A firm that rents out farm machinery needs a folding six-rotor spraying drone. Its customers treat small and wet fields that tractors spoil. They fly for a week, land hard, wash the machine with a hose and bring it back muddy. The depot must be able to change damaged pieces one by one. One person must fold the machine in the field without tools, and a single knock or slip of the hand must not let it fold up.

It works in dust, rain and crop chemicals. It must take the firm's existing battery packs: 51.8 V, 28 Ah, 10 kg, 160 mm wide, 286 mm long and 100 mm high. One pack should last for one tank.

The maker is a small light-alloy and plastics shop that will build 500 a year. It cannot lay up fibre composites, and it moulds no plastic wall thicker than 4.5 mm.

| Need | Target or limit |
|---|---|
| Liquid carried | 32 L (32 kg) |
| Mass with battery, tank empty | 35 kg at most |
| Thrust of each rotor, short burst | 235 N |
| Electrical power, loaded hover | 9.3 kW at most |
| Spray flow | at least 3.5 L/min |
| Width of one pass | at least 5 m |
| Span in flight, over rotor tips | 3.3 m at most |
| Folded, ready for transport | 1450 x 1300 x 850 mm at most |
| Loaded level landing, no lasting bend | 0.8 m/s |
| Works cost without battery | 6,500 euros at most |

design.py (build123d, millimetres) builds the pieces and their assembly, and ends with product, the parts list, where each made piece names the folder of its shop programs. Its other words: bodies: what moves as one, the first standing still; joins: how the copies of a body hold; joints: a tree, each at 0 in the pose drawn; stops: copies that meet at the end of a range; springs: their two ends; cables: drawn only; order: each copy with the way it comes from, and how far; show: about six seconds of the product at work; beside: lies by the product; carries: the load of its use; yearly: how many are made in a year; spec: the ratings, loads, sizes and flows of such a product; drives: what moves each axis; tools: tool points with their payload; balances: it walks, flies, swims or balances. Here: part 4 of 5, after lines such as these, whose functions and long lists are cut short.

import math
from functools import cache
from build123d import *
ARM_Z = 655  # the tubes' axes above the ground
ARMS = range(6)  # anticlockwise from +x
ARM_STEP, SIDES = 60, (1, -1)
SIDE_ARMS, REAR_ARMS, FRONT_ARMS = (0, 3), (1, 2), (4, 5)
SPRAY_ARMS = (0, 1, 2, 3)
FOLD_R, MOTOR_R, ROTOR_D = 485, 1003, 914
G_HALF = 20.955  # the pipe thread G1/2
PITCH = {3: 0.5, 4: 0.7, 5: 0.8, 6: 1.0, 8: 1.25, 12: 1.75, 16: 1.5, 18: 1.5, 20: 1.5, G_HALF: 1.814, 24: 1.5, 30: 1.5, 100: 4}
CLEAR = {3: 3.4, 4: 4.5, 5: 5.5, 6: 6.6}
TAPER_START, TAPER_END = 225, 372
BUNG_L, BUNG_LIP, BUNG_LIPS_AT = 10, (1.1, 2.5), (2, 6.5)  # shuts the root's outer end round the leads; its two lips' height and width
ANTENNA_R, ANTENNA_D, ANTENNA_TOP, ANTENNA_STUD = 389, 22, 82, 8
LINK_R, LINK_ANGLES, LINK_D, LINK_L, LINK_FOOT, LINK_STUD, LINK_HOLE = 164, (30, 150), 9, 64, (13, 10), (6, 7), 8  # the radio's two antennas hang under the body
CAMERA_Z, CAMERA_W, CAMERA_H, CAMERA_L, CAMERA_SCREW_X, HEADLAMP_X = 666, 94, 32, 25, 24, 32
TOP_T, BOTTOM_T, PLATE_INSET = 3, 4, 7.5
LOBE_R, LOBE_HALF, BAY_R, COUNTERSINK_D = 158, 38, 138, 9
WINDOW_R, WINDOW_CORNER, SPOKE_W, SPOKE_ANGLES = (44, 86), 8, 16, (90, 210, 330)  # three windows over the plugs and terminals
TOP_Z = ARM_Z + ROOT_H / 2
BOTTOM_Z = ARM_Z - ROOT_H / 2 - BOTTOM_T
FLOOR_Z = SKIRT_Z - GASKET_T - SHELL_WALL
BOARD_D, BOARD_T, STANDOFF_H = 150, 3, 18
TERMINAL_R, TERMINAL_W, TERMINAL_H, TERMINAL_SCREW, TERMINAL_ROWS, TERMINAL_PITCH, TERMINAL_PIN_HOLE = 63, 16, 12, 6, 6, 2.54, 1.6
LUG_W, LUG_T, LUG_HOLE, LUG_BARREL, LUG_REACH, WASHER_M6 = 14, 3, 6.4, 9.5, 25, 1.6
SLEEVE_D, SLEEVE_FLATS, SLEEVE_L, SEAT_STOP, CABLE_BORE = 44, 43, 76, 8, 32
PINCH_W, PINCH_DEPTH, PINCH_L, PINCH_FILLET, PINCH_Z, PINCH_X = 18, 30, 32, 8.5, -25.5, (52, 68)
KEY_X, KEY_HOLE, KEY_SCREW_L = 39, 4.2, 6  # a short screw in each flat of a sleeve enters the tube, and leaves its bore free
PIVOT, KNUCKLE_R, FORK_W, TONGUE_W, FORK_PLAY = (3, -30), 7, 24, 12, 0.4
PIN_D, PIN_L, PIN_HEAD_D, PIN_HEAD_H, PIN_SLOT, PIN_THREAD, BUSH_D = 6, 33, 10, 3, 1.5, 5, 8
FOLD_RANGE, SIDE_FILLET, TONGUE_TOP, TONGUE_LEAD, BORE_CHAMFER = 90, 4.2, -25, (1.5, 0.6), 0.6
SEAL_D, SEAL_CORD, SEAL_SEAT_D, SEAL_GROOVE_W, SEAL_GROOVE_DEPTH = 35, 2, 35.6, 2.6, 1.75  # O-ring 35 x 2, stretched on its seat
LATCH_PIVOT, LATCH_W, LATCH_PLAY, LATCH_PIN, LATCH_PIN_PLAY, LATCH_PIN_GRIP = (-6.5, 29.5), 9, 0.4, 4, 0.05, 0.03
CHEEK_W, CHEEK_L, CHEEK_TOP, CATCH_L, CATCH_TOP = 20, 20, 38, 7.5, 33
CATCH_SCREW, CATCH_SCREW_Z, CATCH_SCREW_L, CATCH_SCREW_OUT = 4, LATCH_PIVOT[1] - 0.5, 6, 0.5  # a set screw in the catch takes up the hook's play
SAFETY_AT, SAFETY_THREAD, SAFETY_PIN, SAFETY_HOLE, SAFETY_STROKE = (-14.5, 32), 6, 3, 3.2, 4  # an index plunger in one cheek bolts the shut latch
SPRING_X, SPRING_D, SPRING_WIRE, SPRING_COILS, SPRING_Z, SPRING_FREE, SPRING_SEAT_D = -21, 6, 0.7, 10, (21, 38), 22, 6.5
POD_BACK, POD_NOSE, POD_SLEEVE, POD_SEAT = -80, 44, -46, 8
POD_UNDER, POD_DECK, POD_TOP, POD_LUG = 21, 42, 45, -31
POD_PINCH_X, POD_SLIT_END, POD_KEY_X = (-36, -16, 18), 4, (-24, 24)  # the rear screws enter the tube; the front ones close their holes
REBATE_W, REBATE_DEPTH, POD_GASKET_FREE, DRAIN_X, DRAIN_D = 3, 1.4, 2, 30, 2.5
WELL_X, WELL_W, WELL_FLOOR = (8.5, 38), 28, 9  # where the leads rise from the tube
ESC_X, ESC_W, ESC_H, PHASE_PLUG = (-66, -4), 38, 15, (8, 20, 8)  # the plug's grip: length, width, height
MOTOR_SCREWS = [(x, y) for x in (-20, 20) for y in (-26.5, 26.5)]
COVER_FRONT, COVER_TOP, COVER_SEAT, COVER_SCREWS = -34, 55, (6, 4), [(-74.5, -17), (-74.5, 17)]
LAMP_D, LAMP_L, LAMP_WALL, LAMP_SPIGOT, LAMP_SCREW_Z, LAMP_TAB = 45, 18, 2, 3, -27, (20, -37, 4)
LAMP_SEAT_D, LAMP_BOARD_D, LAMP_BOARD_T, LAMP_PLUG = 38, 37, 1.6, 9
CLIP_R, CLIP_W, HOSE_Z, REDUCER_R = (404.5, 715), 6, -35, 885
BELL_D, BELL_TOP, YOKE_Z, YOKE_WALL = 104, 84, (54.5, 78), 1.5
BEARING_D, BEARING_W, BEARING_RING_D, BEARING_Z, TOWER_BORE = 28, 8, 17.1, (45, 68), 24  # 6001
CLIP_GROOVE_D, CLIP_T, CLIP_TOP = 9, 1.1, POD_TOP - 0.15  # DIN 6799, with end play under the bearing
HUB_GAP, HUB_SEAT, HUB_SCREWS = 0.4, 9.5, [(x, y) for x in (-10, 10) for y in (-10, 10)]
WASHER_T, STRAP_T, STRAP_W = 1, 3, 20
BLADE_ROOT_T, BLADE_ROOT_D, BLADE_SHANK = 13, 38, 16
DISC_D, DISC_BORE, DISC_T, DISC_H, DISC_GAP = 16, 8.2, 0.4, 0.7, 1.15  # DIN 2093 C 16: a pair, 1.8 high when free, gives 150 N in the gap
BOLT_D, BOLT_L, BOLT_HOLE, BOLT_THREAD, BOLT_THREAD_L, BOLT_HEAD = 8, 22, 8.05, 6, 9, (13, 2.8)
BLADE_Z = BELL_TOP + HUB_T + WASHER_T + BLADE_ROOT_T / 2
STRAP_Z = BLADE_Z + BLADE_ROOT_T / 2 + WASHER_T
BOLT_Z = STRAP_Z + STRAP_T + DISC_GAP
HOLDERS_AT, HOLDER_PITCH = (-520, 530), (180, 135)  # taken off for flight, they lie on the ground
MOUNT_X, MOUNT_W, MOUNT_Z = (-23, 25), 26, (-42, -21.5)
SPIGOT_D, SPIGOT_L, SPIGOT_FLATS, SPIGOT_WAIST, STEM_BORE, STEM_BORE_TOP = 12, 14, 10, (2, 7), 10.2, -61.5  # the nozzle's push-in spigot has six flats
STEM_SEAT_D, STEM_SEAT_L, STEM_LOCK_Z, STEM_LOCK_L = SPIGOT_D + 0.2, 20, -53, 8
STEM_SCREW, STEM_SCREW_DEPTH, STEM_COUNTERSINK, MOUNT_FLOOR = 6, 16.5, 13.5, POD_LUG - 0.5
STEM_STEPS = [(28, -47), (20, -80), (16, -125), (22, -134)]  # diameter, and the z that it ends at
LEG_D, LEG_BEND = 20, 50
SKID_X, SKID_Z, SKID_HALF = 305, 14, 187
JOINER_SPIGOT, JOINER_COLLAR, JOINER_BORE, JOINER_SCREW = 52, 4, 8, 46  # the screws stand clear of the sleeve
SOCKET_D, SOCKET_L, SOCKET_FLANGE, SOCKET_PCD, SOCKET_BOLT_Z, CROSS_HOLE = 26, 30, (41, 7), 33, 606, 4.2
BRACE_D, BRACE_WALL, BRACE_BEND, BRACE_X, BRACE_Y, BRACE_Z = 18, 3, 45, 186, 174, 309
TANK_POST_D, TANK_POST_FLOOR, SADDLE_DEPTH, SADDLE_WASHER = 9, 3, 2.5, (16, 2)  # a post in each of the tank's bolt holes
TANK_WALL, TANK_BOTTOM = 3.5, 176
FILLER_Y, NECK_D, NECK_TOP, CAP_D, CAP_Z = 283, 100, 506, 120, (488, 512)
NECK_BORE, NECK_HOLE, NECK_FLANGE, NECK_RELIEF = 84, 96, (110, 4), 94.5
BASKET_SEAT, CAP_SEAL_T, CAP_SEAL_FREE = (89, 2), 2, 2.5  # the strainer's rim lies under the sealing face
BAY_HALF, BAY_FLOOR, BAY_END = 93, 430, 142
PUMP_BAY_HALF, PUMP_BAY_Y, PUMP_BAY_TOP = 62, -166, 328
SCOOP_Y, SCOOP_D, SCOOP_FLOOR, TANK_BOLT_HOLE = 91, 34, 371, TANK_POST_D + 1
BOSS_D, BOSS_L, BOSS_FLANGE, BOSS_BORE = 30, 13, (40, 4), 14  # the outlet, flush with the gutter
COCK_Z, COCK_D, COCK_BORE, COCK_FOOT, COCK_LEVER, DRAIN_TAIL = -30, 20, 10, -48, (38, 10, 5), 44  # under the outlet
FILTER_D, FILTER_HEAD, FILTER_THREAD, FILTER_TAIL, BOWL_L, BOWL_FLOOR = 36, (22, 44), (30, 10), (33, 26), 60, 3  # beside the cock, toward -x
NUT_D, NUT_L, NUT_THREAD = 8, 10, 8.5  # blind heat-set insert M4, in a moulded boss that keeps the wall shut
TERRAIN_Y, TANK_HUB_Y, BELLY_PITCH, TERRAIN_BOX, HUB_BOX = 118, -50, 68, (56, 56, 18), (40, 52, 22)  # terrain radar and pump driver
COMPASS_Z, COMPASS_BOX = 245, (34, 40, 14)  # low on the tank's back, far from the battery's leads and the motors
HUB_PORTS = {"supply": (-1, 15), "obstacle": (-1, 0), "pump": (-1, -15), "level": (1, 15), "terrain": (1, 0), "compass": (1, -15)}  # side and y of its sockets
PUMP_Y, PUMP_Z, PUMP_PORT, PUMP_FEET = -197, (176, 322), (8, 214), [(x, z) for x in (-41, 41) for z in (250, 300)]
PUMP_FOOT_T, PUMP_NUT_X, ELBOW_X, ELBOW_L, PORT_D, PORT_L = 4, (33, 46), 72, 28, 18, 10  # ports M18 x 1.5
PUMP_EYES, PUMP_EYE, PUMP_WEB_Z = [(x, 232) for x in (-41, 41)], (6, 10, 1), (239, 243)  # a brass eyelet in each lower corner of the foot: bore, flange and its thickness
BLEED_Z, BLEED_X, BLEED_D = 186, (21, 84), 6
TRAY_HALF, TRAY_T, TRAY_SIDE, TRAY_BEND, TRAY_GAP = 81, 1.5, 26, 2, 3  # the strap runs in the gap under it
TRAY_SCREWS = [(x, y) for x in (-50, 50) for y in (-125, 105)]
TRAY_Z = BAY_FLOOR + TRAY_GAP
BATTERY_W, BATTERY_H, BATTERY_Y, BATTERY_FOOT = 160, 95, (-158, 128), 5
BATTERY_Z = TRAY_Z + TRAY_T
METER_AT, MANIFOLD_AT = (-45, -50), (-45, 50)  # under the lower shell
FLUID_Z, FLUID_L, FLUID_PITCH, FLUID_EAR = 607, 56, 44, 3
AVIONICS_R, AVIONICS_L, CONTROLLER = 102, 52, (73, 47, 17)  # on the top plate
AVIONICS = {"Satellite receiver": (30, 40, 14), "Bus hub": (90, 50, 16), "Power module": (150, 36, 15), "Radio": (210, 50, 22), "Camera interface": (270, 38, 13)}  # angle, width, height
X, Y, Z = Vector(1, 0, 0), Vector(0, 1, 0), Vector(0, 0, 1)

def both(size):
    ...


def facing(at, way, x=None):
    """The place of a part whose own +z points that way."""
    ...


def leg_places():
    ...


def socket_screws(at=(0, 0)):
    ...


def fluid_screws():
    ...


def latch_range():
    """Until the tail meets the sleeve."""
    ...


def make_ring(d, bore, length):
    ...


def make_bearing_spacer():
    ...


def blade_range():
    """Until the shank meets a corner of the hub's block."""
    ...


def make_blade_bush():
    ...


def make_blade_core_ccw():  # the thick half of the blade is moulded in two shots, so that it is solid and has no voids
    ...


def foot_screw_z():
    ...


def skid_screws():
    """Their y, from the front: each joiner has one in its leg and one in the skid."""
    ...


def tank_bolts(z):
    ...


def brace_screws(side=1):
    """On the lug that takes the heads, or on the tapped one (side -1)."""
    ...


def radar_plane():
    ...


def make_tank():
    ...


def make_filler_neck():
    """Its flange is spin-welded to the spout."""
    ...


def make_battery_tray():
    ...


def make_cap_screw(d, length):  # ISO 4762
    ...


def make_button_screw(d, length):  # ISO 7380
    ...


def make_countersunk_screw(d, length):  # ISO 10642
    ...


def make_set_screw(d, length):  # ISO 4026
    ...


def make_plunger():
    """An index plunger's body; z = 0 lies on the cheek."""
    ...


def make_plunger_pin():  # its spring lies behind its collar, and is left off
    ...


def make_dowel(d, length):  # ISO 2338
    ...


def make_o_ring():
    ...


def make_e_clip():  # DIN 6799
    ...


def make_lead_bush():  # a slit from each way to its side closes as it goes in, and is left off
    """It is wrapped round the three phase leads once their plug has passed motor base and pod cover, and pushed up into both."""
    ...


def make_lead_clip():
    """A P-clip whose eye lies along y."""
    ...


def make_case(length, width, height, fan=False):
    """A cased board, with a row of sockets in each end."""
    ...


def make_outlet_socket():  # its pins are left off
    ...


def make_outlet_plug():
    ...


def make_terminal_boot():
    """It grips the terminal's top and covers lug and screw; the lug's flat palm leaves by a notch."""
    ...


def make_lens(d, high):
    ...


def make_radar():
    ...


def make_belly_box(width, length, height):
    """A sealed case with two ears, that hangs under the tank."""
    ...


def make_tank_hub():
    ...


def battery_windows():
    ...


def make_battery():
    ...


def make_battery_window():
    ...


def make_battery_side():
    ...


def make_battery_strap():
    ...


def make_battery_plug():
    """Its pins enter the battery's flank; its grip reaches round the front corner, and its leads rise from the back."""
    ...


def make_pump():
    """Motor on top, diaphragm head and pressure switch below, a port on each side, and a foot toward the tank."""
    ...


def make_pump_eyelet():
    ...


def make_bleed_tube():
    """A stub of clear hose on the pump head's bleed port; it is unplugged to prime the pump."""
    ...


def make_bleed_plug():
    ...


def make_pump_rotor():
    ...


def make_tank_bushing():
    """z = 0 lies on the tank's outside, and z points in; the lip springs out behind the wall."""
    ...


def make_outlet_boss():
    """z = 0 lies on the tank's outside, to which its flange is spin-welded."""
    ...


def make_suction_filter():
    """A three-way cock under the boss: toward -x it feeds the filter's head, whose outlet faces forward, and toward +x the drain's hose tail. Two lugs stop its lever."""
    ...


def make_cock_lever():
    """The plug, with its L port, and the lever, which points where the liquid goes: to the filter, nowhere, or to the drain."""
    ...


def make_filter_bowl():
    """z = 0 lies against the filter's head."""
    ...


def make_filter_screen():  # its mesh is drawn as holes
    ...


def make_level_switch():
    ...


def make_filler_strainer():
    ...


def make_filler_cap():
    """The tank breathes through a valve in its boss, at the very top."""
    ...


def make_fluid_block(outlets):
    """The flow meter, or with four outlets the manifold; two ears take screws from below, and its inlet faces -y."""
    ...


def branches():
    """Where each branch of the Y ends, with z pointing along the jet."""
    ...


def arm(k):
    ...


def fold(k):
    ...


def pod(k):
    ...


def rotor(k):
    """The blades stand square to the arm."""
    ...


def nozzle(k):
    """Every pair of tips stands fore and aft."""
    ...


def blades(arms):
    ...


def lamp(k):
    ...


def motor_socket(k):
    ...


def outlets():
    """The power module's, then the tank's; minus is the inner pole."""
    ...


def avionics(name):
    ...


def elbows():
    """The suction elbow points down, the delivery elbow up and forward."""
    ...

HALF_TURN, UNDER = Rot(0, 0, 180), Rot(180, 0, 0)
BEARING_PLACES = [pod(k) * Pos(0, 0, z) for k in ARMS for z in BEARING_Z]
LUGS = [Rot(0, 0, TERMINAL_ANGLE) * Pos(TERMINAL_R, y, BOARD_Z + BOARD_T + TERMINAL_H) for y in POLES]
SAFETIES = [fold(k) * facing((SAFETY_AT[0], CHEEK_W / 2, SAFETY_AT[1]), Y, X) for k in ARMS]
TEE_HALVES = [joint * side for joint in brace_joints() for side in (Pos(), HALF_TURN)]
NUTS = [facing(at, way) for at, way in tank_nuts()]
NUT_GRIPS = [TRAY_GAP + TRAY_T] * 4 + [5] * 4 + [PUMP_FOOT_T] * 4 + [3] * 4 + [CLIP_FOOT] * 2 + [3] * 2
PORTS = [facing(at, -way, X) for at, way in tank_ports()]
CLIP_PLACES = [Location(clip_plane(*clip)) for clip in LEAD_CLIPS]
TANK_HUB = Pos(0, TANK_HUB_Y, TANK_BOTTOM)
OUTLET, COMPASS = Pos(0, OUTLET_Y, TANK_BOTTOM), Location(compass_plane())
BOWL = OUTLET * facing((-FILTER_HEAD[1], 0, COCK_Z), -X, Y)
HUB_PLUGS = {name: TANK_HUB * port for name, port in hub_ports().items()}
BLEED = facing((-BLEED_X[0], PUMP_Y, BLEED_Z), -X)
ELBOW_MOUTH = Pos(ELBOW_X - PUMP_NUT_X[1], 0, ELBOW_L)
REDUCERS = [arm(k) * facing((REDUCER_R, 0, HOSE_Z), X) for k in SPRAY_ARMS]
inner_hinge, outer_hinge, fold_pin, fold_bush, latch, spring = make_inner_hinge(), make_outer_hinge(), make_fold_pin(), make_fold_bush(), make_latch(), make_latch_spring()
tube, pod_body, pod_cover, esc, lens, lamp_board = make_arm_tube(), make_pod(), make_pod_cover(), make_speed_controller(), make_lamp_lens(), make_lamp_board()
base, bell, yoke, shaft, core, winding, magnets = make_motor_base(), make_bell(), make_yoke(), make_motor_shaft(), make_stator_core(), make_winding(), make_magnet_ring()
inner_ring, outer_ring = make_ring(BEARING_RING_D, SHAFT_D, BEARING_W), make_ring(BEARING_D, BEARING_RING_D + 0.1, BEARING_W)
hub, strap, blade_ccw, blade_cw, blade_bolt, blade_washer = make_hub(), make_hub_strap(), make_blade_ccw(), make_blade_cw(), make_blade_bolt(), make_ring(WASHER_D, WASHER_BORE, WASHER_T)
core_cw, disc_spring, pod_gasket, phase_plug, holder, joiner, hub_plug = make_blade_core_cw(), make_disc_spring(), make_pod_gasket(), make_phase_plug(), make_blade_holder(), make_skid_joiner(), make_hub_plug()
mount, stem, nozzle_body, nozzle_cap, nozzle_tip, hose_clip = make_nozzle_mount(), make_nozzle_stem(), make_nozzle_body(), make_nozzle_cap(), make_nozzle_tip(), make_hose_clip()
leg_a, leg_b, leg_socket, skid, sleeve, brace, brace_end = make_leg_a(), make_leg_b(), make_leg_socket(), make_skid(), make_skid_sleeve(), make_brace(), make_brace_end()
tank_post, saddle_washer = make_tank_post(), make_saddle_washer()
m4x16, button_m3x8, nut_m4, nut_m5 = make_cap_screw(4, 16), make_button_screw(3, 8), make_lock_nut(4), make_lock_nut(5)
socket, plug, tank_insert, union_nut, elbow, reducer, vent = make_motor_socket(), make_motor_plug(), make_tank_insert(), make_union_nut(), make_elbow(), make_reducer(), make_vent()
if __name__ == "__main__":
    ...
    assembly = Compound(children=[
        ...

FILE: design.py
        *[lug * Pos(0, 0, LUG_T) * make_ring(LUG_W, LUG_HOLE, WASHER_M6) for lug in LUGS],  # Terminal washer
        *[lug * Pos(0, 0, LUG_T + WASHER_M6) * make_cap_screw(TERMINAL_SCREW, 12) for lug in LUGS],  # Terminal screw
        *[lug * make_terminal_boot() for lug in LUGS],  # Terminal boot
        *[motor_socket(k) * socket for k in ARMS],  # Motor socket
        *[motor_socket(k) * plug for k in ARMS],  # Motor plug
        *[place * make_outlet_socket() for place in outlets()],  # Outlet socket
        *[place * make_outlet_plug() for place in outlets()],  # Outlet plug
        Pos(0, 0, TOP_Z + TOP_T) * make_case(*CONTROLLER),  # Flight controller-1
        avionics("Satellite receiver") * make_case(AVIONICS_L, *AVIONICS["Satellite receiver"][1:]),  # Satellite receiver-1
        avionics("Radio") * make_case(AVIONICS_L, *AVIONICS["Radio"][1:], fan=True),  # Radio-1
        avionics("Power module") * make_case(AVIONICS_L, *AVIONICS["Power module"][1:]),  # Power module-1
        avionics("Bus hub") * make_case(AVIONICS_L, *AVIONICS["Bus hub"][1:]),  # Bus hub-1
        avionics("Camera interface") * make_case(AVIONICS_L, *AVIONICS["Camera interface"][1:]),  # Camera interface-1

        *[fold(k) * inner_hinge for k in ARMS],  # Inner hinge
        *[fold(k) * outer_hinge for k in ARMS],  # Outer hinge
        *[fold(k) * facing((way * x, PINCH_W / 2, PINCH_Z), Y) * m4x16 for k in ARMS for way in (-1, 1) for x in PINCH_X],  # Pinch screw
        *[fold(k) * facing((way * KEY_X, side * SLEEVE_FLATS / 2, 0), Y * side) * make_button_screw(4, KEY_SCREW_L) for k in ARMS for way in (-1, 1) for side in SIDES],  # Locating screw
        *[fold(k) * facing((SEAL_CORD / 2 - SEAL_GROOVE_DEPTH, 0, 0), X) * make_o_ring() for k in ARMS],  # Fold seal
        *[fold(k) * facing((PIVOT[0], -TONGUE_W / 2, PIVOT[1]), Y) * fold_bush for k in ARMS],  # Fold bush
        *[fold(k) * facing((PIVOT[0], FORK_W / 2, PIVOT[1]), Y, X) * fold_pin for k in ARMS],  # Fold pin
        *[fold(k) * facing((PIVOT[0], -FORK_W / 2, PIVOT[1]), -Y) * make_ring(10, 5.3, 1) for k in ARMS],  # Fold washer
        *[fold(k) * facing((PIVOT[0], -FORK_W / 2 - 1, PIVOT[1]), -Y) * nut_m5 for k in ARMS],  # Fold nut
        *[fold(k) * facing((CATCH_L + CATCH_SCREW_OUT - CATCH_SCREW_L, 0, CATCH_SCREW_Z), -X) * make_set_screw(CATCH_SCREW, CATCH_SCREW_L) for k in ARMS],  # Catch screw
        *[fold(k) * latch for k in ARMS],  # Latch
        *[fold(k) * facing((LATCH_PIVOT[0], -CHEEK_W / 2, LATCH_PIVOT[1]), Y) * make_dowel(LATCH_PIN, CHEEK_W) for k in ARMS],  # Latch pin
        *[fold(k) * Pos(SPRING_X, 0, SPRING_Z[0]) * spring for k in ARMS],  # Latch spring
        *[place * make_plunger() for place in SAFETIES],  # Safety plunger
        *[place * make_plunger_pin() for place in SAFETIES],  # Safety pin
        *[fold(k) * tube for k in ARMS],  # Arm tube

        *[pod(k) * pod_body for k in ARMS],  # Pod
        *[pod(k) * facing((x, PINCH_W / 2, PINCH_Z), Y) * m4x16 for k in ARMS for x in POD_PINCH_X[:1 if k in SPRAY_ARMS else 2]],  # Pod screw
        *[pod(k) * facing((x, side * SLEEVE_FLATS / 2, 0), Y * side) * make_button_screw(4, KEY_SCREW_L) for k in ARMS for side in SIDES for x in POD_KEY_X],  # Pod locating screw
        *[pod(k) * esc for k in ARMS],  # Speed controller
        *[pod(k) * phase_plug for k in ARMS],  # Phase plug
        *[pod(k) * Pos(0, 0, POD_DECK - REBATE_DEPTH) * pod_gasket for k in ARMS],  # Pod gasket
        *[pod(k) * pod_cover for k in ARMS],  # Pod cover
        *[pod(k) * Pos(*p, COVER_TOP - COVER_SEAT[1]) * make_cap_screw(3, 16) for k in ARMS for p in COVER_SCREWS],  # Cover screw
        *[lamp(k) * Pos(0, 0, -LAMP_SPIGOT - LAMP_BOARD_T) * lamp_board for k in ARMS],  # Lamp board
        *[lamp(k) * lens for k in SIDE_ARMS + FRONT_ARMS],  # Green lens
        *[lamp(k) * lens for k in REAR_ARMS],  # Red lens
        *[lamp(k) * Pos(LAMP_SCREW_Z, 0, LAMP_TAB[2]) * make_button_screw(3, 10) for k in ARMS],  # Lamp screw
        *[pod(k) * base for k in ARMS],  # Motor base
        *[pod(k) * Pos(*p, POD_UNDER) * UNDER * make_cap_screw(4, 30) for k in ARMS for p in MOTOR_SCREWS],  # Motor screw
        *[pod(k) * make_lead_bush() for k in ARMS],  # Lead grommet
        *[pod(k) * core for k in ARMS],  # Stator core
        *[pod(k) * winding for k in ARMS],  # Stator winding
        *[place * outer_ring for place in BEARING_PLACES],  # Bearing outer ring
        *[place * inner_ring for place in BEARING_PLACES],  # Bearing inner ring
        *[rotor(k) * Pos(0, 0, BEARING_Z[0] + BEARING_W) * make_bearing_spacer() for k in ARMS],  # Bearing spacer
        *[rotor(k) * shaft for k in ARMS],  # Motor shaft
        *[rotor(k) * Pos(0, 0, CLIP_TOP - CLIP_T) * make_e_clip() for k in ARMS],  # Shaft clip
        *[rotor(k) * bell for k in ARMS],  # Bell
        *[rotor(k) * Pos(0, 0, YOKE_Z[0]) * yoke for k in ARMS],  # Yoke
        *[rotor(k) * magnets for k in ARMS],  # Magnet ring
        *[rotor(k) * Pos(0, 0, BELL_TOP) * hub for k in ARMS],  # Hub
        *[rotor(k) * Pos(*p, BELL_TOP + HUB_SEAT) * m4x16 for k in ARMS for p in HUB_SCREWS],  # Hub screw
        *[place * blade_ccw for place in blades(ARMS[::2])],  # Blade CCW
        *[place * blade_cw for place in blades(ARMS[1::2])],  # Blade CW
        *[place * make_blade_core_ccw() for place in blades(ARMS[::2])],  # Blade core CCW
        *[place * core_cw for place in blades(ARMS[1::2])],  # Blade core CW
        *[place * make_blade_bush() for place in blades(ARMS)],  # Blade bush
        *[place * Pos(0, 0, -BLADE_ROOT_T / 2 - WASHER_T) * blade_washer for place in blades(ARMS)],  # Lower washer
        *[place * Pos(0, 0, BLADE_ROOT_T / 2) * blade_washer for place in blades(ARMS)],  # Upper washer
        *[place * Pos(0, 0, BOLT_Z - DISC_GAP / 2 - BLADE_Z) * side * disc_spring for place in blades(ARMS) for side in (UNDER, Pos())],  # Disc spring
        *[rotor(k) * Pos(0, 0, STRAP_Z) * strap for k in ARMS],  # Hub strap
        *[place * Pos(0, 0, BOLT_Z - BLADE_Z) * blade_bolt for place in blades(ARMS)],  # Blade bolt
        *[Pos(*HOLDERS_AT) * place * holder for place in GridLocations(*HOLDER_PITCH, 2, 3)],  # Blade holder

        *[pod(k) * mount for k in SPRAY_ARMS],  # Nozzle mount
        *[pod(k) * facing((x, MOUNT_W / 2, PINCH_Z), Y) * make_cap_screw(4, 25) for k in SPRAY_ARMS for x in POD_PINCH_X[1:]],  # Mount screw
        *[pod(k) * stem for k in SPRAY_ARMS],  # Nozzle stem
        *[pod(k) * Pos(0, 0, MOUNT_FLOOR) * make_countersunk_screw(STEM_SCREW, 25) for k in SPRAY_ARMS],  # Stem screw
        *[pod(k) * facing((STEM_SCREW / 2 + STEM_LOCK_L, 0, STEM_LOCK_Z), X) * make_button_screw(4, STEM_LOCK_L) for k in SPRAY_ARMS],  # Stem lock screw
        *[pod(k) * facing((0, side * (SPIGOT_FLATS / 2 + STEM_LOCK_L), foot_screw_z()), Y * side) * make_button_screw(4, STEM_LOCK_L) for k in SPRAY_ARMS for side in SIDES],  # Nozzle screw
        *[nozzle(k) * nozzle_body for k in SPRAY_ARMS],  # Nozzle body
        *[nozzle(k) * Pos(0, 0, STEM_STEPS[-1][1] + SPIGOT_L) * make_ring(11, 6.2, 3) for k in SPRAY_ARMS],  # Nozzle collet
        *[nozzle(k) * place * nozzle_tip for k in SPRAY_ARMS for place in branches()],  # Nozzle tip
        *[nozzle(k) * place * nozzle_cap for k in SPRAY_ARMS for place in branches()],  # Nozzle cap
        *[arm(k) * Pos(r, 0, 0) * hose_clip for k in SPRAY_ARMS for r in CLIP_R],  # Hose clip
        *[place * reducer for place in REDUCERS],  # Reducer
        *[place * Pos(0, 0, -20) * make_ring(14, 8.2, 3) for place in REDUCERS],  # Large collet
        *[place * Pos(0, 0, 17) * make_ring(12, 6.2, 3) for place in REDUCERS],  # Small collet

        *[Pos(*p, BOTTOM_Z) * leg_socket for p in leg_places()],  # Leg socket
        *[Pos(*p, BOTTOM_Z + BOTTOM_T) * make_countersunk_screw(4, 10) for at in leg_places() for p in socket_screws(at)],  # Socket screw
        *[place * leg_a for place in (Pos(), HALF_TURN)],  # Leg A
        *[place * leg_b for place in (Pos(), HALF_TURN)],  # Leg B
        *[facing((x + math.copysign(SOCKET_D / 2, x), y, SOCKET_BOLT_Z), (x, 0, 0)) * make_button_screw(4, 35) for x, y in leg_places()],  # Leg bolt
        *[facing((x - math.copysign(SOCKET_D / 2, x), y, SOCKET_BOLT_Z), (-x, 0, 0)) * nut_m4 for x, y in leg_places()],  # Leg nut
        *[facing((x, JOINER_COLLAR - SKID_HALF, SKID_Z), Y, X * -x) * skid for x in (SKID_X, -SKID_X)],  # Skid
        *[facing((x, y, SKID_Z), Y * y, X * -x) * joiner for x in (SKID_X, -SKID_X) for y in both(2 * SKID_HALF - JOINER_COLLAR)],  # Skid joiner
        *[facing((x, y, SKID_Z), Y) * sleeve for x in (SKID_X, -SKID_X) for y in both(2 * SKID_HALF)],  # Skid sleeve
        *[facing((x - math.copysign(LEG_D / 2, x), y, SKID_Z), (-x, 0, 0)) * make_button_screw(4, 8) for x in (SKID_X, -SKID_X) for y in skid_screws()],  # Skid screw

        *[place * brace for place in (Pos(), HALF_TURN)],  # Brace
        *[place * brace_end for place in TEE_HALVES],  # Brace end
        *[place * facing(at, Y) * make_cap_screw(3, 10) for place in TEE_HALVES for at in brace_screws()],  # Brace end screw

        make_tank(),  # Tank-1
        Pos(0, FILLER_Y, 0) * make_filler_neck(),  # Filler neck-1
        *[Pos(p) * tank_post for p in tank_bolts(BRACE_Z + BRACE_D / 2)],  # Tank post
        *[Pos(p) * make_ring(15, 5.3, 1.2) for p in tank_bolts(SCOOP_FLOOR)],  # Tank washer
        *[Pos(p) * make_cap_screw(5, 85) for p in tank_bolts(SCOOP_FLOOR + 1.2)],  # Tank bolt
        *[Pos(p) * saddle_washer for p in tank_bolts(BRACE_Z - BRACE_D / 2)],  # Saddle washer
        *[Pos(p) * UNDER * nut_m5 for p in tank_bolts(BRACE_Z - BRACE_D / 2 - SADDLE_WASHER[1])],  # Tank nut
        *[place * tank_insert for place in NUTS],  # Tank insert
        *[place * Pos(0, 0, grip) * make_button_screw(4, 10) for place, grip in zip(NUTS, NUT_GRIPS)],  # Tank screw
        Pos(0, FILLER_Y, NECK_TOP - BASKET_SEAT[1]) * make_filler_strainer(),  # Filler strainer-1
        Pos(0, FILLER_Y, NECK_TOP + CAP_SEAL_T - CAP_SEAL_FREE) * make_ring(NECK_D, NECK_BORE, CAP_SEAL_FREE),  # Cap seal-1
        Pos(0, FILLER_Y, 0) * make_filler_cap(),  # Filler cap-1
        *[place * make_tank_bushing() for place in PORTS],  # Tank bushing
        OUTLET * make_outlet_boss(),  # Outlet boss-1
        OUTLET * make_suction_filter(),  # Suction filter-1
        OUTLET * make_cock_lever(),  # Cock lever-1
        BOWL * make_filter_bowl(),  # Filter bowl-1
        BOWL * make_filter_screen(),  # Filter screen-1
        PORTS[0] * make_level_switch(),  # Level switch-1
        *[place * vent for place in PORTS[1:]],  # Vent
        *[place * make_lead_clip() for place in CLIP_PLACES],  # Lead clip
        Location(radar_plane()) * make_radar(),  # Obstacle radar-1
        Pos(0, TERRAIN_Y, TANK_BOTTOM) * make_belly_box(*TERRAIN_BOX),  # Terrain radar-1
        COMPASS * make_belly_box(*COMPASS_BOX),  # Compass-1
        TANK_HUB * make_tank_hub(),  # Tank hub-1
        *[place * hub_plug for place in HUB_PLUGS.values()],  # Hub plug
        Pos(0, PUMP_Y, 0) * make_pump(),  # Pump-1
        Pos(0, PUMP_Y, 0) * make_pump_rotor(),  # Pump rotor-1
        *[facing((x, PUMP_BAY_Y, z), -Y) * make_pump_eyelet() for x, z in PUMP_EYES],  # Pump eyelet
        BLEED * make_ring(12, BLEED_D, 4),  # Bleed collet-1
        BLEED * make_bleed_tube(),  # Bleed tube-1
        BLEED * Pos(0, 0, BLEED_X[1] - BLEED_X[0]) * make_bleed_plug(),  # Bleed plug-1
        *[facing((side * PUMP_NUT_X[0], PUMP_Y + PUMP_PORT[0], PUMP_PORT[1]), X * side) * union_nut for side in (1, -1)],  # Union nut
        *[place * elbow for place in elbows()],  # Elbow
        *[place * ELBOW_MOUTH * make_ring(22, 12.2, 3) for place in elbows()],  # Elbow collet
        Pos(*METER_AT, FLOOR_Z) * make_fluid_block(False),  # Flow meter-1
        Pos(*MANIFOLD_AT, FLOOR_Z) * make_fluid_block(True),  # Manifold-1
        *[Pos(*p, FLOOR_Z - FLUID_EAR) * UNDER * make_button_screw(3, 16) for p in fluid_screws()],  # Meter screw
        *[Pos(*p, BAY_FLOOR) * make_ring(12, CLEAR[4], TRAY_GAP) for p in TRAY_SCREWS],  # Tray spacer
        Pos(0, 0, TRAY_Z) * make_battery_tray(),  # Battery tray-1
        make_battery(),  # Battery-1
        *[place * make_battery_window() for place in battery_windows()],  # Battery window
        *[battery_windows()[0] * Pos(x, 0, 2) * make_lens(4.5, 1.4) for x in (-4, 7, 18, 29)],  # Charge lamp
        battery_windows()[0] * Pos(-20, 0, 2) * make_lens(15, 1.4),  # Power button-1
        *[facing((side * (BATTERY_W / 2 - 2), sum(BATTERY_Y) / 2, BATTERY_Z + 54), X * side, Y) * make_battery_side() for side in (1, -1)],  # Battery side
        make_battery_strap(),  # Battery strap-1
        make_battery_plug(),  # Battery plug-1
    ])


# ---------------------------------------------------------------- product

def of(piece, k, each=1):
    """The copies of a piece that belong to the k-th of its groups."""
    return [f"{piece}-{k * each + n + 1}" for n in range(each)]


def one(piece, k=0):
    return f"{piece}-{k + 1}"


def at(place, *point):
    return [round(v, 3) for v in (place * Pos(*point)).position]


def way(place, *vector):
    return [round(v, 6) for v in ((place * Pos(*vector)).position - place.position).normalized()]


def made(name, material, finish, **more):
    return {name: {"folder": name.lower().replace(" ", "_"), "material": material, "finish": finish, **more}}


def bought(name, what, finish=None, grams=None, **more):
    return {name: {"bought": what, **({"finish": finish} if finish else {}), **({"grams": grams} if grams else {}), **more}}


def thread(male, d, start, end):
    return {"male": male, "d": d, "pitch": PITCH[d], "from": list(start), "to": list(end)}


def root_of(k):
    return one("Side root", SIDE_ARMS.index(k)) if k in SIDE_ARMS else one("Root", (REAR_ARMS + FRONT_ARMS).index(k))


def lens_of(k):
    return one("Red lens", REAR_ARMS.index(k)) if k in REAR_ARMS else one("Green lens", (SIDE_ARMS + FRONT_ARMS).index(k))


def blade_parts(k, n):
    """A blade, its core."""
    hand = "CW" if k % 2 else "CCW"
    return [one(f"{piece} {hand}", k // 2 * 2 + n) for piece in ("Blade", "Blade core")] + [one(piece, 2 * k + n) for piece in ("Blade bush", "Lower washer", "Upper washer")]


def pod_screws_of(k):
    return of("Pod screw", k) if k in SPRAY_ARMS else of("Pod screw", k - len(SPRAY_ARMS) // 2, 2)


def nozzle_of(k):
    singles = ("Nozzle mount", "Nozzle stem", "Stem screw", "Stem lock screw", "Nozzle body", "Nozzle collet", "Reducer", "Large collet", "Small collet")
    return [one(piece, k) for piece in singles] + [c for piece in ("Mount screw", "Nozzle screw", "Nozzle tip", "Nozzle cap") for c in of(piece, k, 2)]


BLACK, ANODISED, CARBON, RED, STEEL, RUBBER = "#1c1c1e plastic", "#202022 anodised", "#2a2826 plastic", "#e0181e plastic", "stainless steel", "black rubber"
ALLOY, CASTING, NYLON, NATURAL, PAINTED = "aluminium 6061-T6", "aluminium A356", "PA6-GF30", "#eeeeec plastic", "#2a2826 paint"
MOTOR = "frameless outrunner motor 9616, 36 slots, 42 poles, 100 rpm/V, 54 V 120 A peak"
PUMP = "three-phase brushless motor 48 V 75 W with diaphragm pump head and bleed port, 8 L/min, 0.6 MPa, slotted foot"
ELBOW = "push-in elbow 12 with union nut M18 x 1.5"
BATTERY = "lithium battery pack in a hard case, 14S 51.8 V 28 Ah, with protection, fuse and thermistor"
NOZZLE = "twin nozzle with push-in 6 inlet, anti-drip valve, bayonet caps and 110-015 flat-fan tips"
CAMERA_UNIT = "forward camera with two LED headlamps, 12 V 6 W, IP67"
CAP = "tank lid 100 x 4 with seal and breather valve"
REDUCER = "push-in reducer 8 to 6"
FILTER = "suction filter, 50 mesh, with screw-off bowl and three-way cock (run, shut, drain): sealed G1/2 swivel inlet, push-in 12 outlet, hose tail 13"
PLUNGER = "sprung index plunger M6, pin 3, stroke 4, stainless"
SHIM = "nylon shim washer 14 x 22 x 1"

pieces = {
    **made("Bottom plate", ALLOY, ANODISED), **made("Top plate", ALLOY, ANODISED),
    **made("Root", CASTING, PAINTED), **made("Side root", CASTING, PAINTED), **made("Root collar", "rubber EPDM", RUBBER), **made("Leg seal", "foam", RUBBER),
    **made("Lower shell", "ASA", RED), **made("Canopy", "ASA", RED), **made("Chevron trim", "ASA", BLACK), **made("Canopy gasket", "foam", RUBBER),
    **made("Antenna mount", ALLOY, ANODISED), **made("Distribution board", "FR4", "#14451f plastic"), **made("Lamp board", "FR4", "white plastic"),
    **made("Inner hinge", ALLOY, ANODISED), **made("Outer hinge", ALLOY, ANODISED), **made("Fold pin", "stainless steel 420", STEEL, threads=[thread(True, PIN_THREAD, (0, 0, 1 - FORK_W), (0, 0, -PIN_L))]),
    **made("Fold bush", "phosphor bronze", "bronze"), **made("Latch", "aluminium 7075-T6", ANODISED), **made("Latch spring", "stainless steel 304", STEEL),
    **made("Pod", ALLOY, ANODISED), **made("Pod cover", ALLOY, ANODISED), **made("Pod gasket", "foam", RUBBER),
    "Green lens": {"folder": "lamp_lens", "material": "PC", "finish": "#35e848 plastic"}, "Red lens": {"folder": "lamp_lens", "material": "PC", "finish": "#f03a34 plastic"},
    **made("Motor base", ALLOY, ANODISED), **made("Bell", ALLOY, ANODISED), **made("Yoke", "mild steel S235", "#202022 paint"), **made("Motor shaft", "stainless steel 303", STEEL),
    **made("Bearing spacer", ALLOY, "aluminium"), **made("Hub", "aluminium 7075-T6", ANODISED), **made("Hub strap", "aluminium 7075-T6", ANODISED), **made("Blade CCW", NYLON, "#2b2b2d plastic"), **made("Blade CW", NYLON, "#2b2b2d plastic"),
    **made("Blade core CCW", NYLON, "#2b2b2d plastic"), **made("Blade core CW", NYLON, "#2b2b2d plastic"), **made("Blade bush", "phosphor bronze", "bronze"), **made("Blade holder", "foam", RUBBER),
    **made("Nozzle mount", ALLOY, ANODISED), **made("Nozzle stem", ALLOY, ANODISED),
    **made("Leg socket", ALLOY, ANODISED), **made("Leg A", ALLOY, ANODISED), **made("Leg B", ALLOY, ANODISED), **made("Skid", ALLOY, ANODISED), **made("Skid joiner", "aluminium 7075-T6", ANODISED),
    **made("Skid sleeve", "rubber EPDM", RUBBER), **made("Brace", ALLOY, ANODISED), **made("Brace end", "aluminium A380", "#202022 paint"), **made("Tank post", ALLOY, ANODISED),
    **made("Tank", "HDPE", NATURAL), **made("Filler neck", "HDPE", NATURAL, threads=[thread(True, NECK_D, (0, 0, CAP_Z[0]), (0, 0, NECK_TOP))]),
    **made("Battery tray", "aluminium 5052-H32", "aluminium"),

    **bought("Arm tube", "roll-wrapped carbon tube 38 x 35, ground to 37.9 +/-0.05, cut, chamfered and drilled", CARBON, 135, material="carbon fibre"),
    **bought("Stator core", MOTOR, "steel", 400), **bought("Stator winding", MOTOR, "copper", 170), **bought("Magnet ring", MOTOR, "nickel", 66),
    **bought("Bearing outer ring", "BEARING 6001"), **bought("Bearing inner ring", "BEARING 6001"), **bought("Shaft clip", "DIN6799 9"),
    **bought("Speed controller", "potted sensorless motor controller 14S, 80 A, 150 A peak, with 12 V lamp output", BLACK, 130),
    **bought("Blade bolt", "low-head shoulder screw 8 x 22, M6 with locking patch, stainless", STEEL, 12, material="stainless steel", threads=[thread(True, BOLT_THREAD, (0, 0, -BOLT_L), (0, 0, -BOLT_L - BOLT_THREAD_L))]),
    **bought("Lower washer", SHIM, BLACK, 0.3, material="PA6"), **bought("Upper washer", SHIM, BLACK, 0.3, material="PA6"),
    **bought("Disc spring", "disc spring DIN 2093 C 16 x 8.2 x 0.4, stainless", STEEL, 0.5, material="stainless steel", flexible=True),
    **bought("Fold seal", "ORING 35x2"), **bought("Latch pin", "ISO2338 4x20", STEEL), **bought("Root dowel", "ISO2338 5x10", STEEL), **bought("Pod locating screw", "ISO7380 M4x6", "blackened steel"),
    **bought("Top pin", "slotted spring pin ISO 8752 5 x 10, stainless", STEEL, 1, material="stainless steel"),
    **bought("Safety plunger", PLUNGER, "blackened steel", 2, threads=[thread(True, SAFETY_THREAD, (0, 0, 0), (0, 0, -5))]), **bought("Safety pin", PLUNGER, "blackened steel", 2),
    **bought("Motor socket", "XT90 board socket, 45 A, 90 A peak", "#f0b818 plastic", 9), **bought("Motor plug", "XT90 cable plug, 45 A, 90 A peak", "#f0b818 plastic", 9),
    **bought("Outlet socket", "XT30 board socket, 15 A", "#f0b818 plastic", 1), **bought("Outlet plug", "XT30 cable plug, 15 A", "#f0b818 plastic", 1),
    **bought("Phase plug", "keyed three-pole bullet plug, 60 A, 120 A peak", "#f0b818 plastic", 6), **bought("Hub plug", "keyed round plug, 8 poles, 60 V 4 A, IP67", BLACK, 6),
    **bought("Battery lug", "tinned copper tube lug 25 mm2, M6, with heat-shrink sleeve", "tin", 11, material="copper"),
    **bought("Battery terminal", "tinned board terminal, 36 pins, M6, 300 A, 600 A peak", "tin", 26, material="brass", threads=[thread(False, TERMINAL_SCREW, (0, 0, TERMINAL_H), (0, 0, 2))]),
    **bought("Terminal washer", "conical spring washer DIN 6796 M6, drawn flat", STEEL, 1.4, material="spring steel"), **bought("Terminal boot", "insulating cap for an M6 board terminal", RUBBER, 2, material="silicone"),
    **bought("Flight controller", "flight controller with inertial units and barometer, 5 V 5 W", "#4a4e55 paint", 90),
    **bought("Satellite receiver", "dual-antenna RTK receiver 5 V 2 W", BLACK, 40), **bought("Radio", "2.4 GHz radio and video link with two antenna ports, Ethernet and fan, 12 V 8 W", BLACK, 75),
    **bought("Power module", "fused power module 6S to 14S, 12 V 4 A and 5 V 3 A", BLACK, 45), **bought("Bus hub", "CAN hub board, 12 ports, 12 V 1 W", BLACK, 50),
    **bought("Camera interface", "camera and headlamp interface with Ethernet video output, 12 V 1 W", BLACK, 25),
    **bought("Antenna", "helical GNSS antenna, M8 stud", BLACK, 25, threads=[thread(True, ANTENNA_STUD, (0, 0, 0), (0, 0, -12))]),
    **bought("Link antenna", "2.4 GHz sleeve dipole antenna, IP67, M6 stud with pigtail", BLACK, 10, threads=[thread(True, LINK_STUD[0], (0, 0, 0), (0, 0, LINK_STUD[1]))]),
    **bought("Compass", "three-axis CAN compass 12 V 0.3 W, IP67, slotted ears", BLACK, 22),
    **bought("Camera", CAMERA_UNIT, BLACK, 75, threads=[thread(False, 3, (x, 0, 0), (x, 0, 9)) for x in both(2 * CAMERA_SCREW_X)]),
    **bought("Camera lens", CAMERA_UNIT, "#3c4048 plastic", 2), **bought("Headlamp", CAMERA_UNIT, "#fffbe6 plastic", 2),
    **bought("Obstacle radar", "24 GHz obstacle radar 12 V 2 W, IP67, slotted ears", BLACK, 95), **bought("Terrain radar", "24 GHz terrain radar 12 V 2 W, IP67, slotted ears", BLACK, 80),
    **bought("Tank hub", "potted pump driver board 52 V 75 W with sensor hub, slotted ears", BLACK, 72),
    **bought("Battery", BATTERY, "#c4c6c9 paint", 9900), **bought("Battery window", BATTERY, BLACK, 6), **bought("Charge lamp", BATTERY, "#35e848 plastic", 0.1), **bought("Battery side", BATTERY, "#303033 plastic", 25),
    **bought("Power button", BATTERY, "#55575b plastic", 0.5), **bought("Tray spacer", "aluminium spacer 12 x 4.5 x 3", "aluminium", 0.8, material="aluminium"),
    **bought("Battery strap", "hook-and-loop strap 25 x 2", "black fabric", 20, material="fabric"),
    **bought("Battery plug", "anti-spark battery plug with grip, 250 A, 600 A peak", BLACK, 170),
    **bought("Pump", PUMP, BLACK, 330, threads=[thread(True, PORT_D, (side * PUMP_NUT_X[0], *PUMP_PORT), (side * (PUMP_NUT_X[0] + PORT_L), *PUMP_PORT)) for side in (1, -1)]), **bought("Pump rotor", PUMP, "steel", 90),
    **bought("Bleed collet", PUMP, "#1c64e0 plastic", 0.3), **bought("Bleed tube", PUMP, "clear", 1), **bought("Bleed plug", PUMP, "white plastic", 1), **bought("Pump eyelet", PUMP, "brass", 1),
    **bought("Union nut", ELBOW, "#f0a020 plastic", 5, threads=[thread(False, PORT_D, (0, 0, 0), (0, 0, PORT_L))]), **bought("Elbow", ELBOW, BLACK, 14), **bought("Elbow collet", ELBOW, "#1c64e0 plastic", 1),
    **bought("Flow meter", "turbine flow meter 0.3 to 10 L/min, 12 V, push-in 12", BLACK, 45),
    **bought("Manifold", "push-in manifold, 12 to four times 8", BLACK, 40),
    **bought("Reducer", REDUCER, BLACK, 5), **bought("Large collet", REDUCER, "#1c64e0 plastic", 0.4), **bought("Small collet", REDUCER, "#1c64e0 plastic", 0.3),
    **bought("Nozzle body", NOZZLE, BLACK, 46), **bought("Nozzle collet", NOZZLE, "#1c64e0 plastic", 0.3),
    **bought("Nozzle cap", NOZZLE, "#d81e1e plastic", 8), **bought("Nozzle tip", NOZZLE, BLACK, 2),
    **bought("Hose clip", "nylon tube clip 38 with hose eye", BLACK, 3, material="PA6"),
    **bought("Filler cap", CAP, BLACK, 75, threads=[thread(False, NECK_D, (0, 0, CAP_Z[0]), (0, 0, NECK_TOP))]), **bought("Cap seal", CAP, RUBBER, 4, material="rubber EPDM"),
    **bought("Filler strainer", "basket strainer 83, 30 mesh", "white plastic", 20),
    **bought("Outlet boss", "spin-weld tank fitting G1/2", NATURAL, 9, material="HDPE", threads=[thread(False, G_HALF, (0, 0, -BOSS_L), (0, 0, -1))]),
    **bought("Suction filter", FILTER, BLACK, 48, threads=[thread(True, G_HALF, (0, 0, -BOSS_L), (0, 0, -2)), thread(True, FILTER_THREAD[0], (-FILTER_HEAD[1], 0, COCK_Z), (-FILTER_HEAD[1] - FILTER_THREAD[1], 0, COCK_Z))]),
    **bought("Cock lever", FILTER, BLACK, 9), **bought("Filter screen", FILTER, STEEL, 4),
    **bought("Filter bowl", FILTER, BLACK, 18, threads=[thread(False, FILTER_THREAD[0], (0, 0, 0), (0, 0, FILTER_THREAD[1] + 1))]),
    **bought("Level switch", "float switch with barbed 18 stem, 12 V 0.1 A", "white plastic", 10), **bought("Vent", "one-way air inlet valve for tanks, with barbed 18 stem", BLACK, 18),
    **bought("Tank bushing", "push-in tank grommet 24 x 18 for walls of 3 to 4", RUBBER, 5, material="rubber FKM"), **bought("Lead clip", "nylon P-clip 10", BLACK, 1, material="PA6"),
    **bought("Tank insert", "blind knurled heat-set insert M4 for polyethylene, stainless", STEEL, 3, material="stainless steel", threads=[thread(False, 4, (0, 0, 0), (0, 0, -NUT_THREAD))]),
    **bought("Standoff", "hexagon spacer M3 x 18, tapped through", "brass", 2.9, threads=[thread(False, 3, (0, 0, 0), (0, 0, STANDOFF_H))]),
    **bought("Grommet", "cable grommet 16 x 11", RUBBER, 2, material="rubber EPDM"), **bought("Service grommet", "slit sealing grommet 16, four ways", RUBBER, 2, material="rubber EPDM"),
    **bought("Lead grommet", "slit oval sealing grommet 24 x 11, three ways", RUBBER, 3, material="rubber EPDM"), **bought("Shell insert", "INSERT M3x4"),
    **bought("Coax grommet", "sleeve grommet 5 x 2.5", RUBBER, 0.1, material="rubber EPDM"), **bought("Camera grommet", "slit sleeve grommet 8 x 5", RUBBER, 0.3, material="rubber EPDM"),
    **bought("Root bung", "slit cable sealing insert with two lips, for a bore of 31, three ways", RUBBER, 8, material="rubber EPDM"),
    **bought("Tank washer", "ISO 7093 large washer M5, stainless", STEEL, 1.4), **bought("Saddle washer", "aluminium saddle washer M5 for a tube of 18", ANODISED, 1.4, material="aluminium"),
    # Every screw that has no lock nut goes in with medium thread locker, or with a locking patch next to plastics.
    **{name: {"bought": what, "finish": STEEL} for name, what in {
        "Top screw": "ISO4762 M4x10", "Bottom screw": "ISO7380 M4x12", "Shell screw": "ISO7380 M4x20", "Canopy screw": "ISO7380 M3x8", "Camera screw": "ISO7380 M3x8",
        "Antenna screw": "ISO4762 M4x16", "Standoff screw": "ISO7380 M3x10", "Board screw": "ISO7380 M3x8", "Locating screw": "ISO7380 M4x6",
        "Pod screw": "ISO4762 M4x16", "Mount screw": "ISO4762 M4x25", "Motor screw": "ISO4762 M4x30", "Hub screw": "ISO4762 M4x16", "Lamp screw": "ISO7380 M3x10",
        "Socket screw": "ISO10642 M4x10", "Leg bolt": "ISO7380 M4x35", "Leg nut": "ISO10511 M4", "Link nut": "ISO4035 M6", "Tank nut": "ISO7040 M5",
        "Tank screw": "ISO7380 M4x10", "Meter screw": "ISO7380 M3x16", "Fold washer": "ISO7089 M5", "Fold nut": "ISO7040 M5", "Tank bolt": "ISO4762 M5x85", "Pinch screw": "ISO4762 M4x16", "Cover screw": "ISO4762 M3x16",
        "Terminal screw": "ISO4762 M6x12", "Stem screw": "ISO10642 M6x25", "Stem lock screw": "ISO7380 M4x8", "Nozzle screw": "ISO7380 M4x8", "Brace end screw": "ISO4762 M3x10", "Skid screw": "ISO7380 M4x8", "Catch screw": "ISO4026 M4x6"}.items()},
}

FITTINGS = ["Level switch-1", *of("Vent", 0, 2)]
BRACED_LEGS = ["Leg A-1", "Leg B-1", "Leg B-2", "Leg A-2"]
bodies, joints, stops, drives, springs = {"frame": []}, [], [], [], []
joins = [
    ["Chevron trim-1", "Canopy-1", "glue"], ["Camera grommet-1", "Canopy-1", "press"], *[[one("Terminal boot", n), one("Battery terminal", n), "press"] for n in range(2)],
    *[[c, "Lower shell-1", "press"] for c in [*of("Shell insert", 0, 4), *of("Grommet", 0, 2), "Service grommet-1"]],  # the inserts are melted in
    *[[one(name), "Top plate-1", "glue"] for name in ("Flight controller", *AVIONICS)],  # foam tape, which can be peeled off
    *[[c, "Tank-1", "press"] for c in of("Tank insert", 0, len(NUTS))],  # melted into blind bosses
    *[[c, "Distribution board-1", "solder"] for c in of("Battery terminal", 0, 2) + of("Outlet socket", 0, 2)],
    *[[one("Outlet plug", n), one("Outlet socket", n), "press"] for n in range(2)], *[[c, "Tank hub-1", "press"] for c in of("Hub plug", 0, len(HUB_PORTS))],  # sprung contacts
    *[[bushing, c, "press"] for bushing, fitting in zip(of("Tank bushing", 0, 3), FITTINGS) for c in ("Tank-1", fitting)],
    ["Filler neck-1", "Tank-1", "weld"], ["Outlet boss-1", "Tank-1", "weld"], ["Filler strainer-1", "Filler neck-1", "rests"],
    ["Battery strap-1", "Battery-1", "tie"], ["Battery strap-1", "Battery tray-1", "tie"], ["Battery plug-1", "Battery-1", "press"],  # a hook-and-loop closure, and sprung contacts
    *[[one("Antenna mount", n), root_of(k), "clamp"] for n, k in enumerate(SIDE_ARMS)], *[[one("Coax grommet", n), root_of(k), "press"] for n, k in enumerate(SIDE_ARMS)],
    *[[c, one("Skid", n), "press"] for n in range(2) for c in of("Skid sleeve", n, 2)],
    *[[half, tube, "clamp"] for n, leg in enumerate(BRACED_LEGS) for half in of("Brace end", n, 2) for tube in (leg, one("Brace", n // 2))]]

for k in ARMS:
    n, across_arm = k + 1, way(arm(k), 0, 1, 0)
    bodies[f"arm {n}"] = [
        *[one(piece, k) for piece in ("Outer hinge", "Fold bush", "Catch screw", "Arm tube", "Pod", "Speed controller", "Phase plug", "Pod gasket", "Pod cover", "Lamp board", "Lamp screw", "Motor base", "Lead grommet", "Stator core", "Stator winding")],
        lens_of(k), *of("Pinch screw", 2 * k + 1, 2), *of("Locating screw", 2 * k + 1, 2), *of("Pod locating screw", k, 4), *pod_screws_of(k), *of("Cover screw", k, 2), *of("Motor screw", k, 4),
        *of("Bearing outer ring", k, 2), *(nozzle_of(k) + [one("Hose clip", 2 * k + 1)] if k in SPRAY_ARMS else [])]
    bodies[f"rotor {n}"] = [*[one(piece, k) for piece in ("Bell", "Yoke", "Magnet ring", "Motor shaft", "Bearing spacer", "Shaft clip", "Hub", "Hub strap")],
                            *[c for piece in ("Bearing inner ring", "Blade bolt") for c in of(piece, k, 2)], *of("Hub screw", k, 4), *of("Disc spring", k, 4)]
    bodies[f"latch {n}"], bodies[f"safety {n}"] = [one("Latch", k)], [one("Safety pin", k)]
    plunger = [one("Safety pin", k), one("Safety plunger", k)]
    joints += [
        {"name": f"safety {n}", "type": "slide", "on": "frame", "moves": f"safety {n}", "at": at(SAFETIES[k], 0, 0, 0), "axis": across_arm, "range": [0, SAFETY_STROKE], "holds_by": plunger},
        {"name": f"latch {n}", "type": "hinge", "on": "frame", "moves": f"latch {n}", "at": at(fold(k), LATCH_PIVOT[0], 0, LATCH_PIVOT[1]), "axis": way(arm(k), 0, -1, 0), "range": [0, latch_range()],
         "after": {f"safety {n}": SAFETY_STROKE}},
        {"name": f"fold {n}", "type": "hinge", "on": "frame", "moves": f"arm {n}", "at": at(fold(k), PIVOT[0], 0, PIVOT[1]), "axis": across_arm, "range": [0, FOLD_RANGE],
         "after": {f"safety {n}": SAFETY_STROKE, f"latch {n}": latch_range()}, "holds_by": [one("Latch", k), one("Catch screw", k)]},
        {"name": f"rotor {n}", "type": "hinge", "on": f"arm {n}", "moves": f"rotor {n}", "at": at(pod(k), 0, 0, BELL_TOP), "axis": [0, 0, -1 if k % 2 else 1]}]
    stops += [{"joint": f"fold {n}", "at": angle, "between": [one("Outer hinge", k), one("Inner hinge", k)]} for angle in (0, FOLD_RANGE)]
    stops += [{"joint": f"latch {n}", "at": angle, "between": [one("Latch", k), one("Inner hinge", k)]} for angle in (0, latch_range())]
    stops += [{"joint": f"safety {n}", "at": end, "between": plunger} for end in (0, SAFETY_STROKE)]
    springs.append({"copy": one("Latch spring", k), "from": ["frame", at(fold(k), SPRING_X, 0, SPRING_Z[0])], "to": [f"latch {n}", at(fold(k), SPRING_X, 0, SPRING_Z[1])]})
    drives.append({"joint": f"rotor {n}", "by": [one("Stator core", k), one("Magnet ring", k)], "rated": 4.5, "peak": 9, "speed": 4500 * 6, "brake": False})
    for side, (letter, place) in enumerate(zip("ab", blades([k]))):
        blade, blade_core, bush, *washers = bodies[f"blade {n}{letter}"] = blade_parts(k, side)
        joins += [[blade, blade_core, "overmould"], [blade_core, bush, "overmould"], *[[washer, bush, "press"] for washer in washers]]
        joints.append({"name": f"blade {n}{letter}", "type": "hinge", "on": f"rotor {n}", "moves": f"blade {n}{letter}", "at": at(place, 0, 0, 0), "axis": [0, 0, 1],
                       "range": [-round(blade_range(), 1), round(blade_range(), 1)], "holds_by": [washers[1], one("Hub strap", k)]})
    joins += [
        *[[c, root_of(k), "press"] for c in (*of("Root dowel", k, 2), one("Top pin", k), one("Root collar", k), one("Root bung", k))], [one("Inner hinge", k), root_of(k), "clamp"],
        [one("Latch pin", k), one("Inner hinge", k), "press"], [one("Fold bush", k), one("Outer hinge", k), "press"], [one("Outer hinge", k), one("Arm tube", k), "clamp"],
        [one("Pod", k), one("Arm tube", k), "clamp"], [one("Speed controller", k), one("Pod", k), "glue"], [one("Stator core", k), one("Motor base", k), "glue"],
        *[[ring, one("Motor base", k), "press"] for ring in of("Bearing outer ring", k, 2)], [one("Motor shaft", k), one("Bell", k), "press"],
        [one("Lead grommet", k), one("Motor base", k), "press"], [one("Fold seal", k), one("Inner hinge", k), "press"],
        [one("Lamp board", k), one("Pod", k), "glue"],  # a bead of silicone
        [one("Yoke", k), one("Bell", k), "glue"], [one("Magnet ring", k), one("Yoke", k), "glue"], [one("Motor socket", k), "Distribution board-1", "solder"],
        [one("Motor plug", k), one("Motor socket", k), "press"], [one("Phase plug", k), one("Speed controller", k), "press"]]  # sprung contacts
    if k in SPRAY_ARMS:
        joins += [[clip, holder, "clamp"] for clip, holder in zip(of("Hose clip", k, 2), (root_of(k), one("Arm tube", k)))]

bodies.update({"pump": ["Pump rotor-1"], "cap": ["Filler cap-1", "Cap seal-1"], "cock": ["Cock lever-1"], "bowl": ["Filter bowl-1", "Filter screen-1"]})
joints += [{"name": "pump", "type": "hinge", "on": "frame", "moves": "pump", "at": [0, PUMP_Y, PUMP_PORT[1]], "axis": [0, 0, 1]},
           {"name": "cap", "type": "screw", "on": "frame", "moves": "cap", "at": [0, FILLER_Y, NECK_TOP], "axis": [0, 0, 1], "pitch": PITCH[NECK_D], "range": [0, 1800], "comes_out": True},
           {"name": "cock", "type": "hinge", "on": "frame", "moves": "cock", "at": at(OUTLET, 0, 0, COCK_Z), "axis": [0, 0, 1], "range": [0, 180], "holds_by": ["Cock lever-1", "Suction filter-1"]},
           {"name": "bowl", "type": "screw", "on": "frame", "moves": "bowl", "at": at(BOWL, 0, 0, 0), "axis": [-1, 0, 0], "pitch": PITCH[FILTER_THREAD[0]], "range": [0, 2400], "comes_out": True}]
stops += [{"joint": "cock", "at": angle, "between": ["Cock lever-1", "Suction filter-1"]} for angle in (0, 180)]
drives.append({"joint": "pump", "by": ["Pump-1", "Pump rotor-1"], "rated": 0.2, "peak": 0.4, "speed": 3000 * 6, "brake": False})


# ---------------------------------------------------------------- cables and hoses

def run(d, finish, *legs):
    """Each leg is a body, a place, and points in that place, each with its direction."""
    return {"d": d, "finish": finish, "through": [[body, at(place, *p), way(place, *v)] for body, place, points in legs for p, v in points]}


OUT, IN, UP, DOWN, AFT, FORE = (1, 0, 0), (-1, 0, 0), (0, 0, 1), (0, 0, -1), (0, 1, 0), (0, -1, 0)
WORLD, DECK, HOSE, WINDOW_MIDDLE = Pos(), TOP_Z + TOP_T + 7 - ARM_Z, "clear", sum(WINDOW_R) / 2
SLACK_Z, SLACK_STEP = 13, 55


def arm_lead(k, bung_way, finish, start, turn_r):
    """Through root, bung, fold and tube, and back up one side of the pod's well into the controller. It snakes in the tube: 40 of slack for the 33 that folding draws out."""
    y, z, d = bung_way
    side, top, mouth = 1 if y > 0 else -1, WELL_FLOOR + 7, FOLD_R - SEAT_STOP
    slack = [((SLEEVE_L + SLACK_STEP * n, y, SLACK_Z if n % 2 else -SLACK_Z), OUT) for n in range(7)]
    well = [((POD_SEAT, side * 10, top - turn_r), OUT), ((POD_SEAT + turn_r, side * 10, top), UP), ((POD_SEAT, side * 13, top + turn_r), IN), ((ESC_X[1], side * 14, top + turn_r), IN)]
    return run(d, finish, ("frame", arm(k), start + [((LOBE_R, y, z), OUT), ((TAPER_END, y, z), OUT), ((mouth - BUNG_L, y, z), OUT), ((mouth, y, z), OUT)]),
               (f"arm {k + 1}", fold(k), [((KEY_X, y, z), OUT)] + slack), (f"arm {k + 1}", pod(k), well))


def box_end(name, side, y=0):
    """The socket in the inner (-1) or outer (1) end of one of the avionics."""
    return ("frame", avionics(name), [((side * (AVIONICS_L / 2 - 1.5), y, 7), (side, 0, 0))])

def arriving(leg):
    return (leg[0], leg[1], [(p, tuple(-c for c in v)) for p, v in reversed(leg[2])])


# Rails
#   51.8 V, 180 A in loaded hover and 520 A at full thrust: battery, anti-spark plug (the hard stop), two 25 mm2 silicone leads side by side, lugs screwed to the distribution board's terminals.
#   From the board: an XT90 and two 6 mm2 leads to each motor controller (30 A, 86 A peak); an XT30 to the power module (1.5 A); an XT30 to the tank hub (2 A). Minus is on each plug's bevelled side.
#   12 V 4 A from the power module: radio (0.7 A), camera interface (0.6 A) and bus hub with the sensors (0.6 A). 5 V 3 A: flight controller (1 A) and satellite receiver (0.4 A).
# Each motor: three 4 mm2 phase leads and a keyed plug in its controller, which takes a signal lead from the flight controller and feeds the lamp board with 12 V. No brake, no encoder.
# The pump's three phases, both radars, the compass and the level switch plug into the tank hub; the flow meter into the bus hub; the helical antennas into the satellite receiver.
# The radio has a coax to each of its two dipoles, takes the camera's video by Ethernet from the camera interface, and disarms all drives.
# Each signal, sensor and avionics lead has several cores, its return among them, and a keyed plug at each end; it is drawn as one round cable
PHASES = ("yellow rubber", "blue rubber", "red rubber")
cables = []
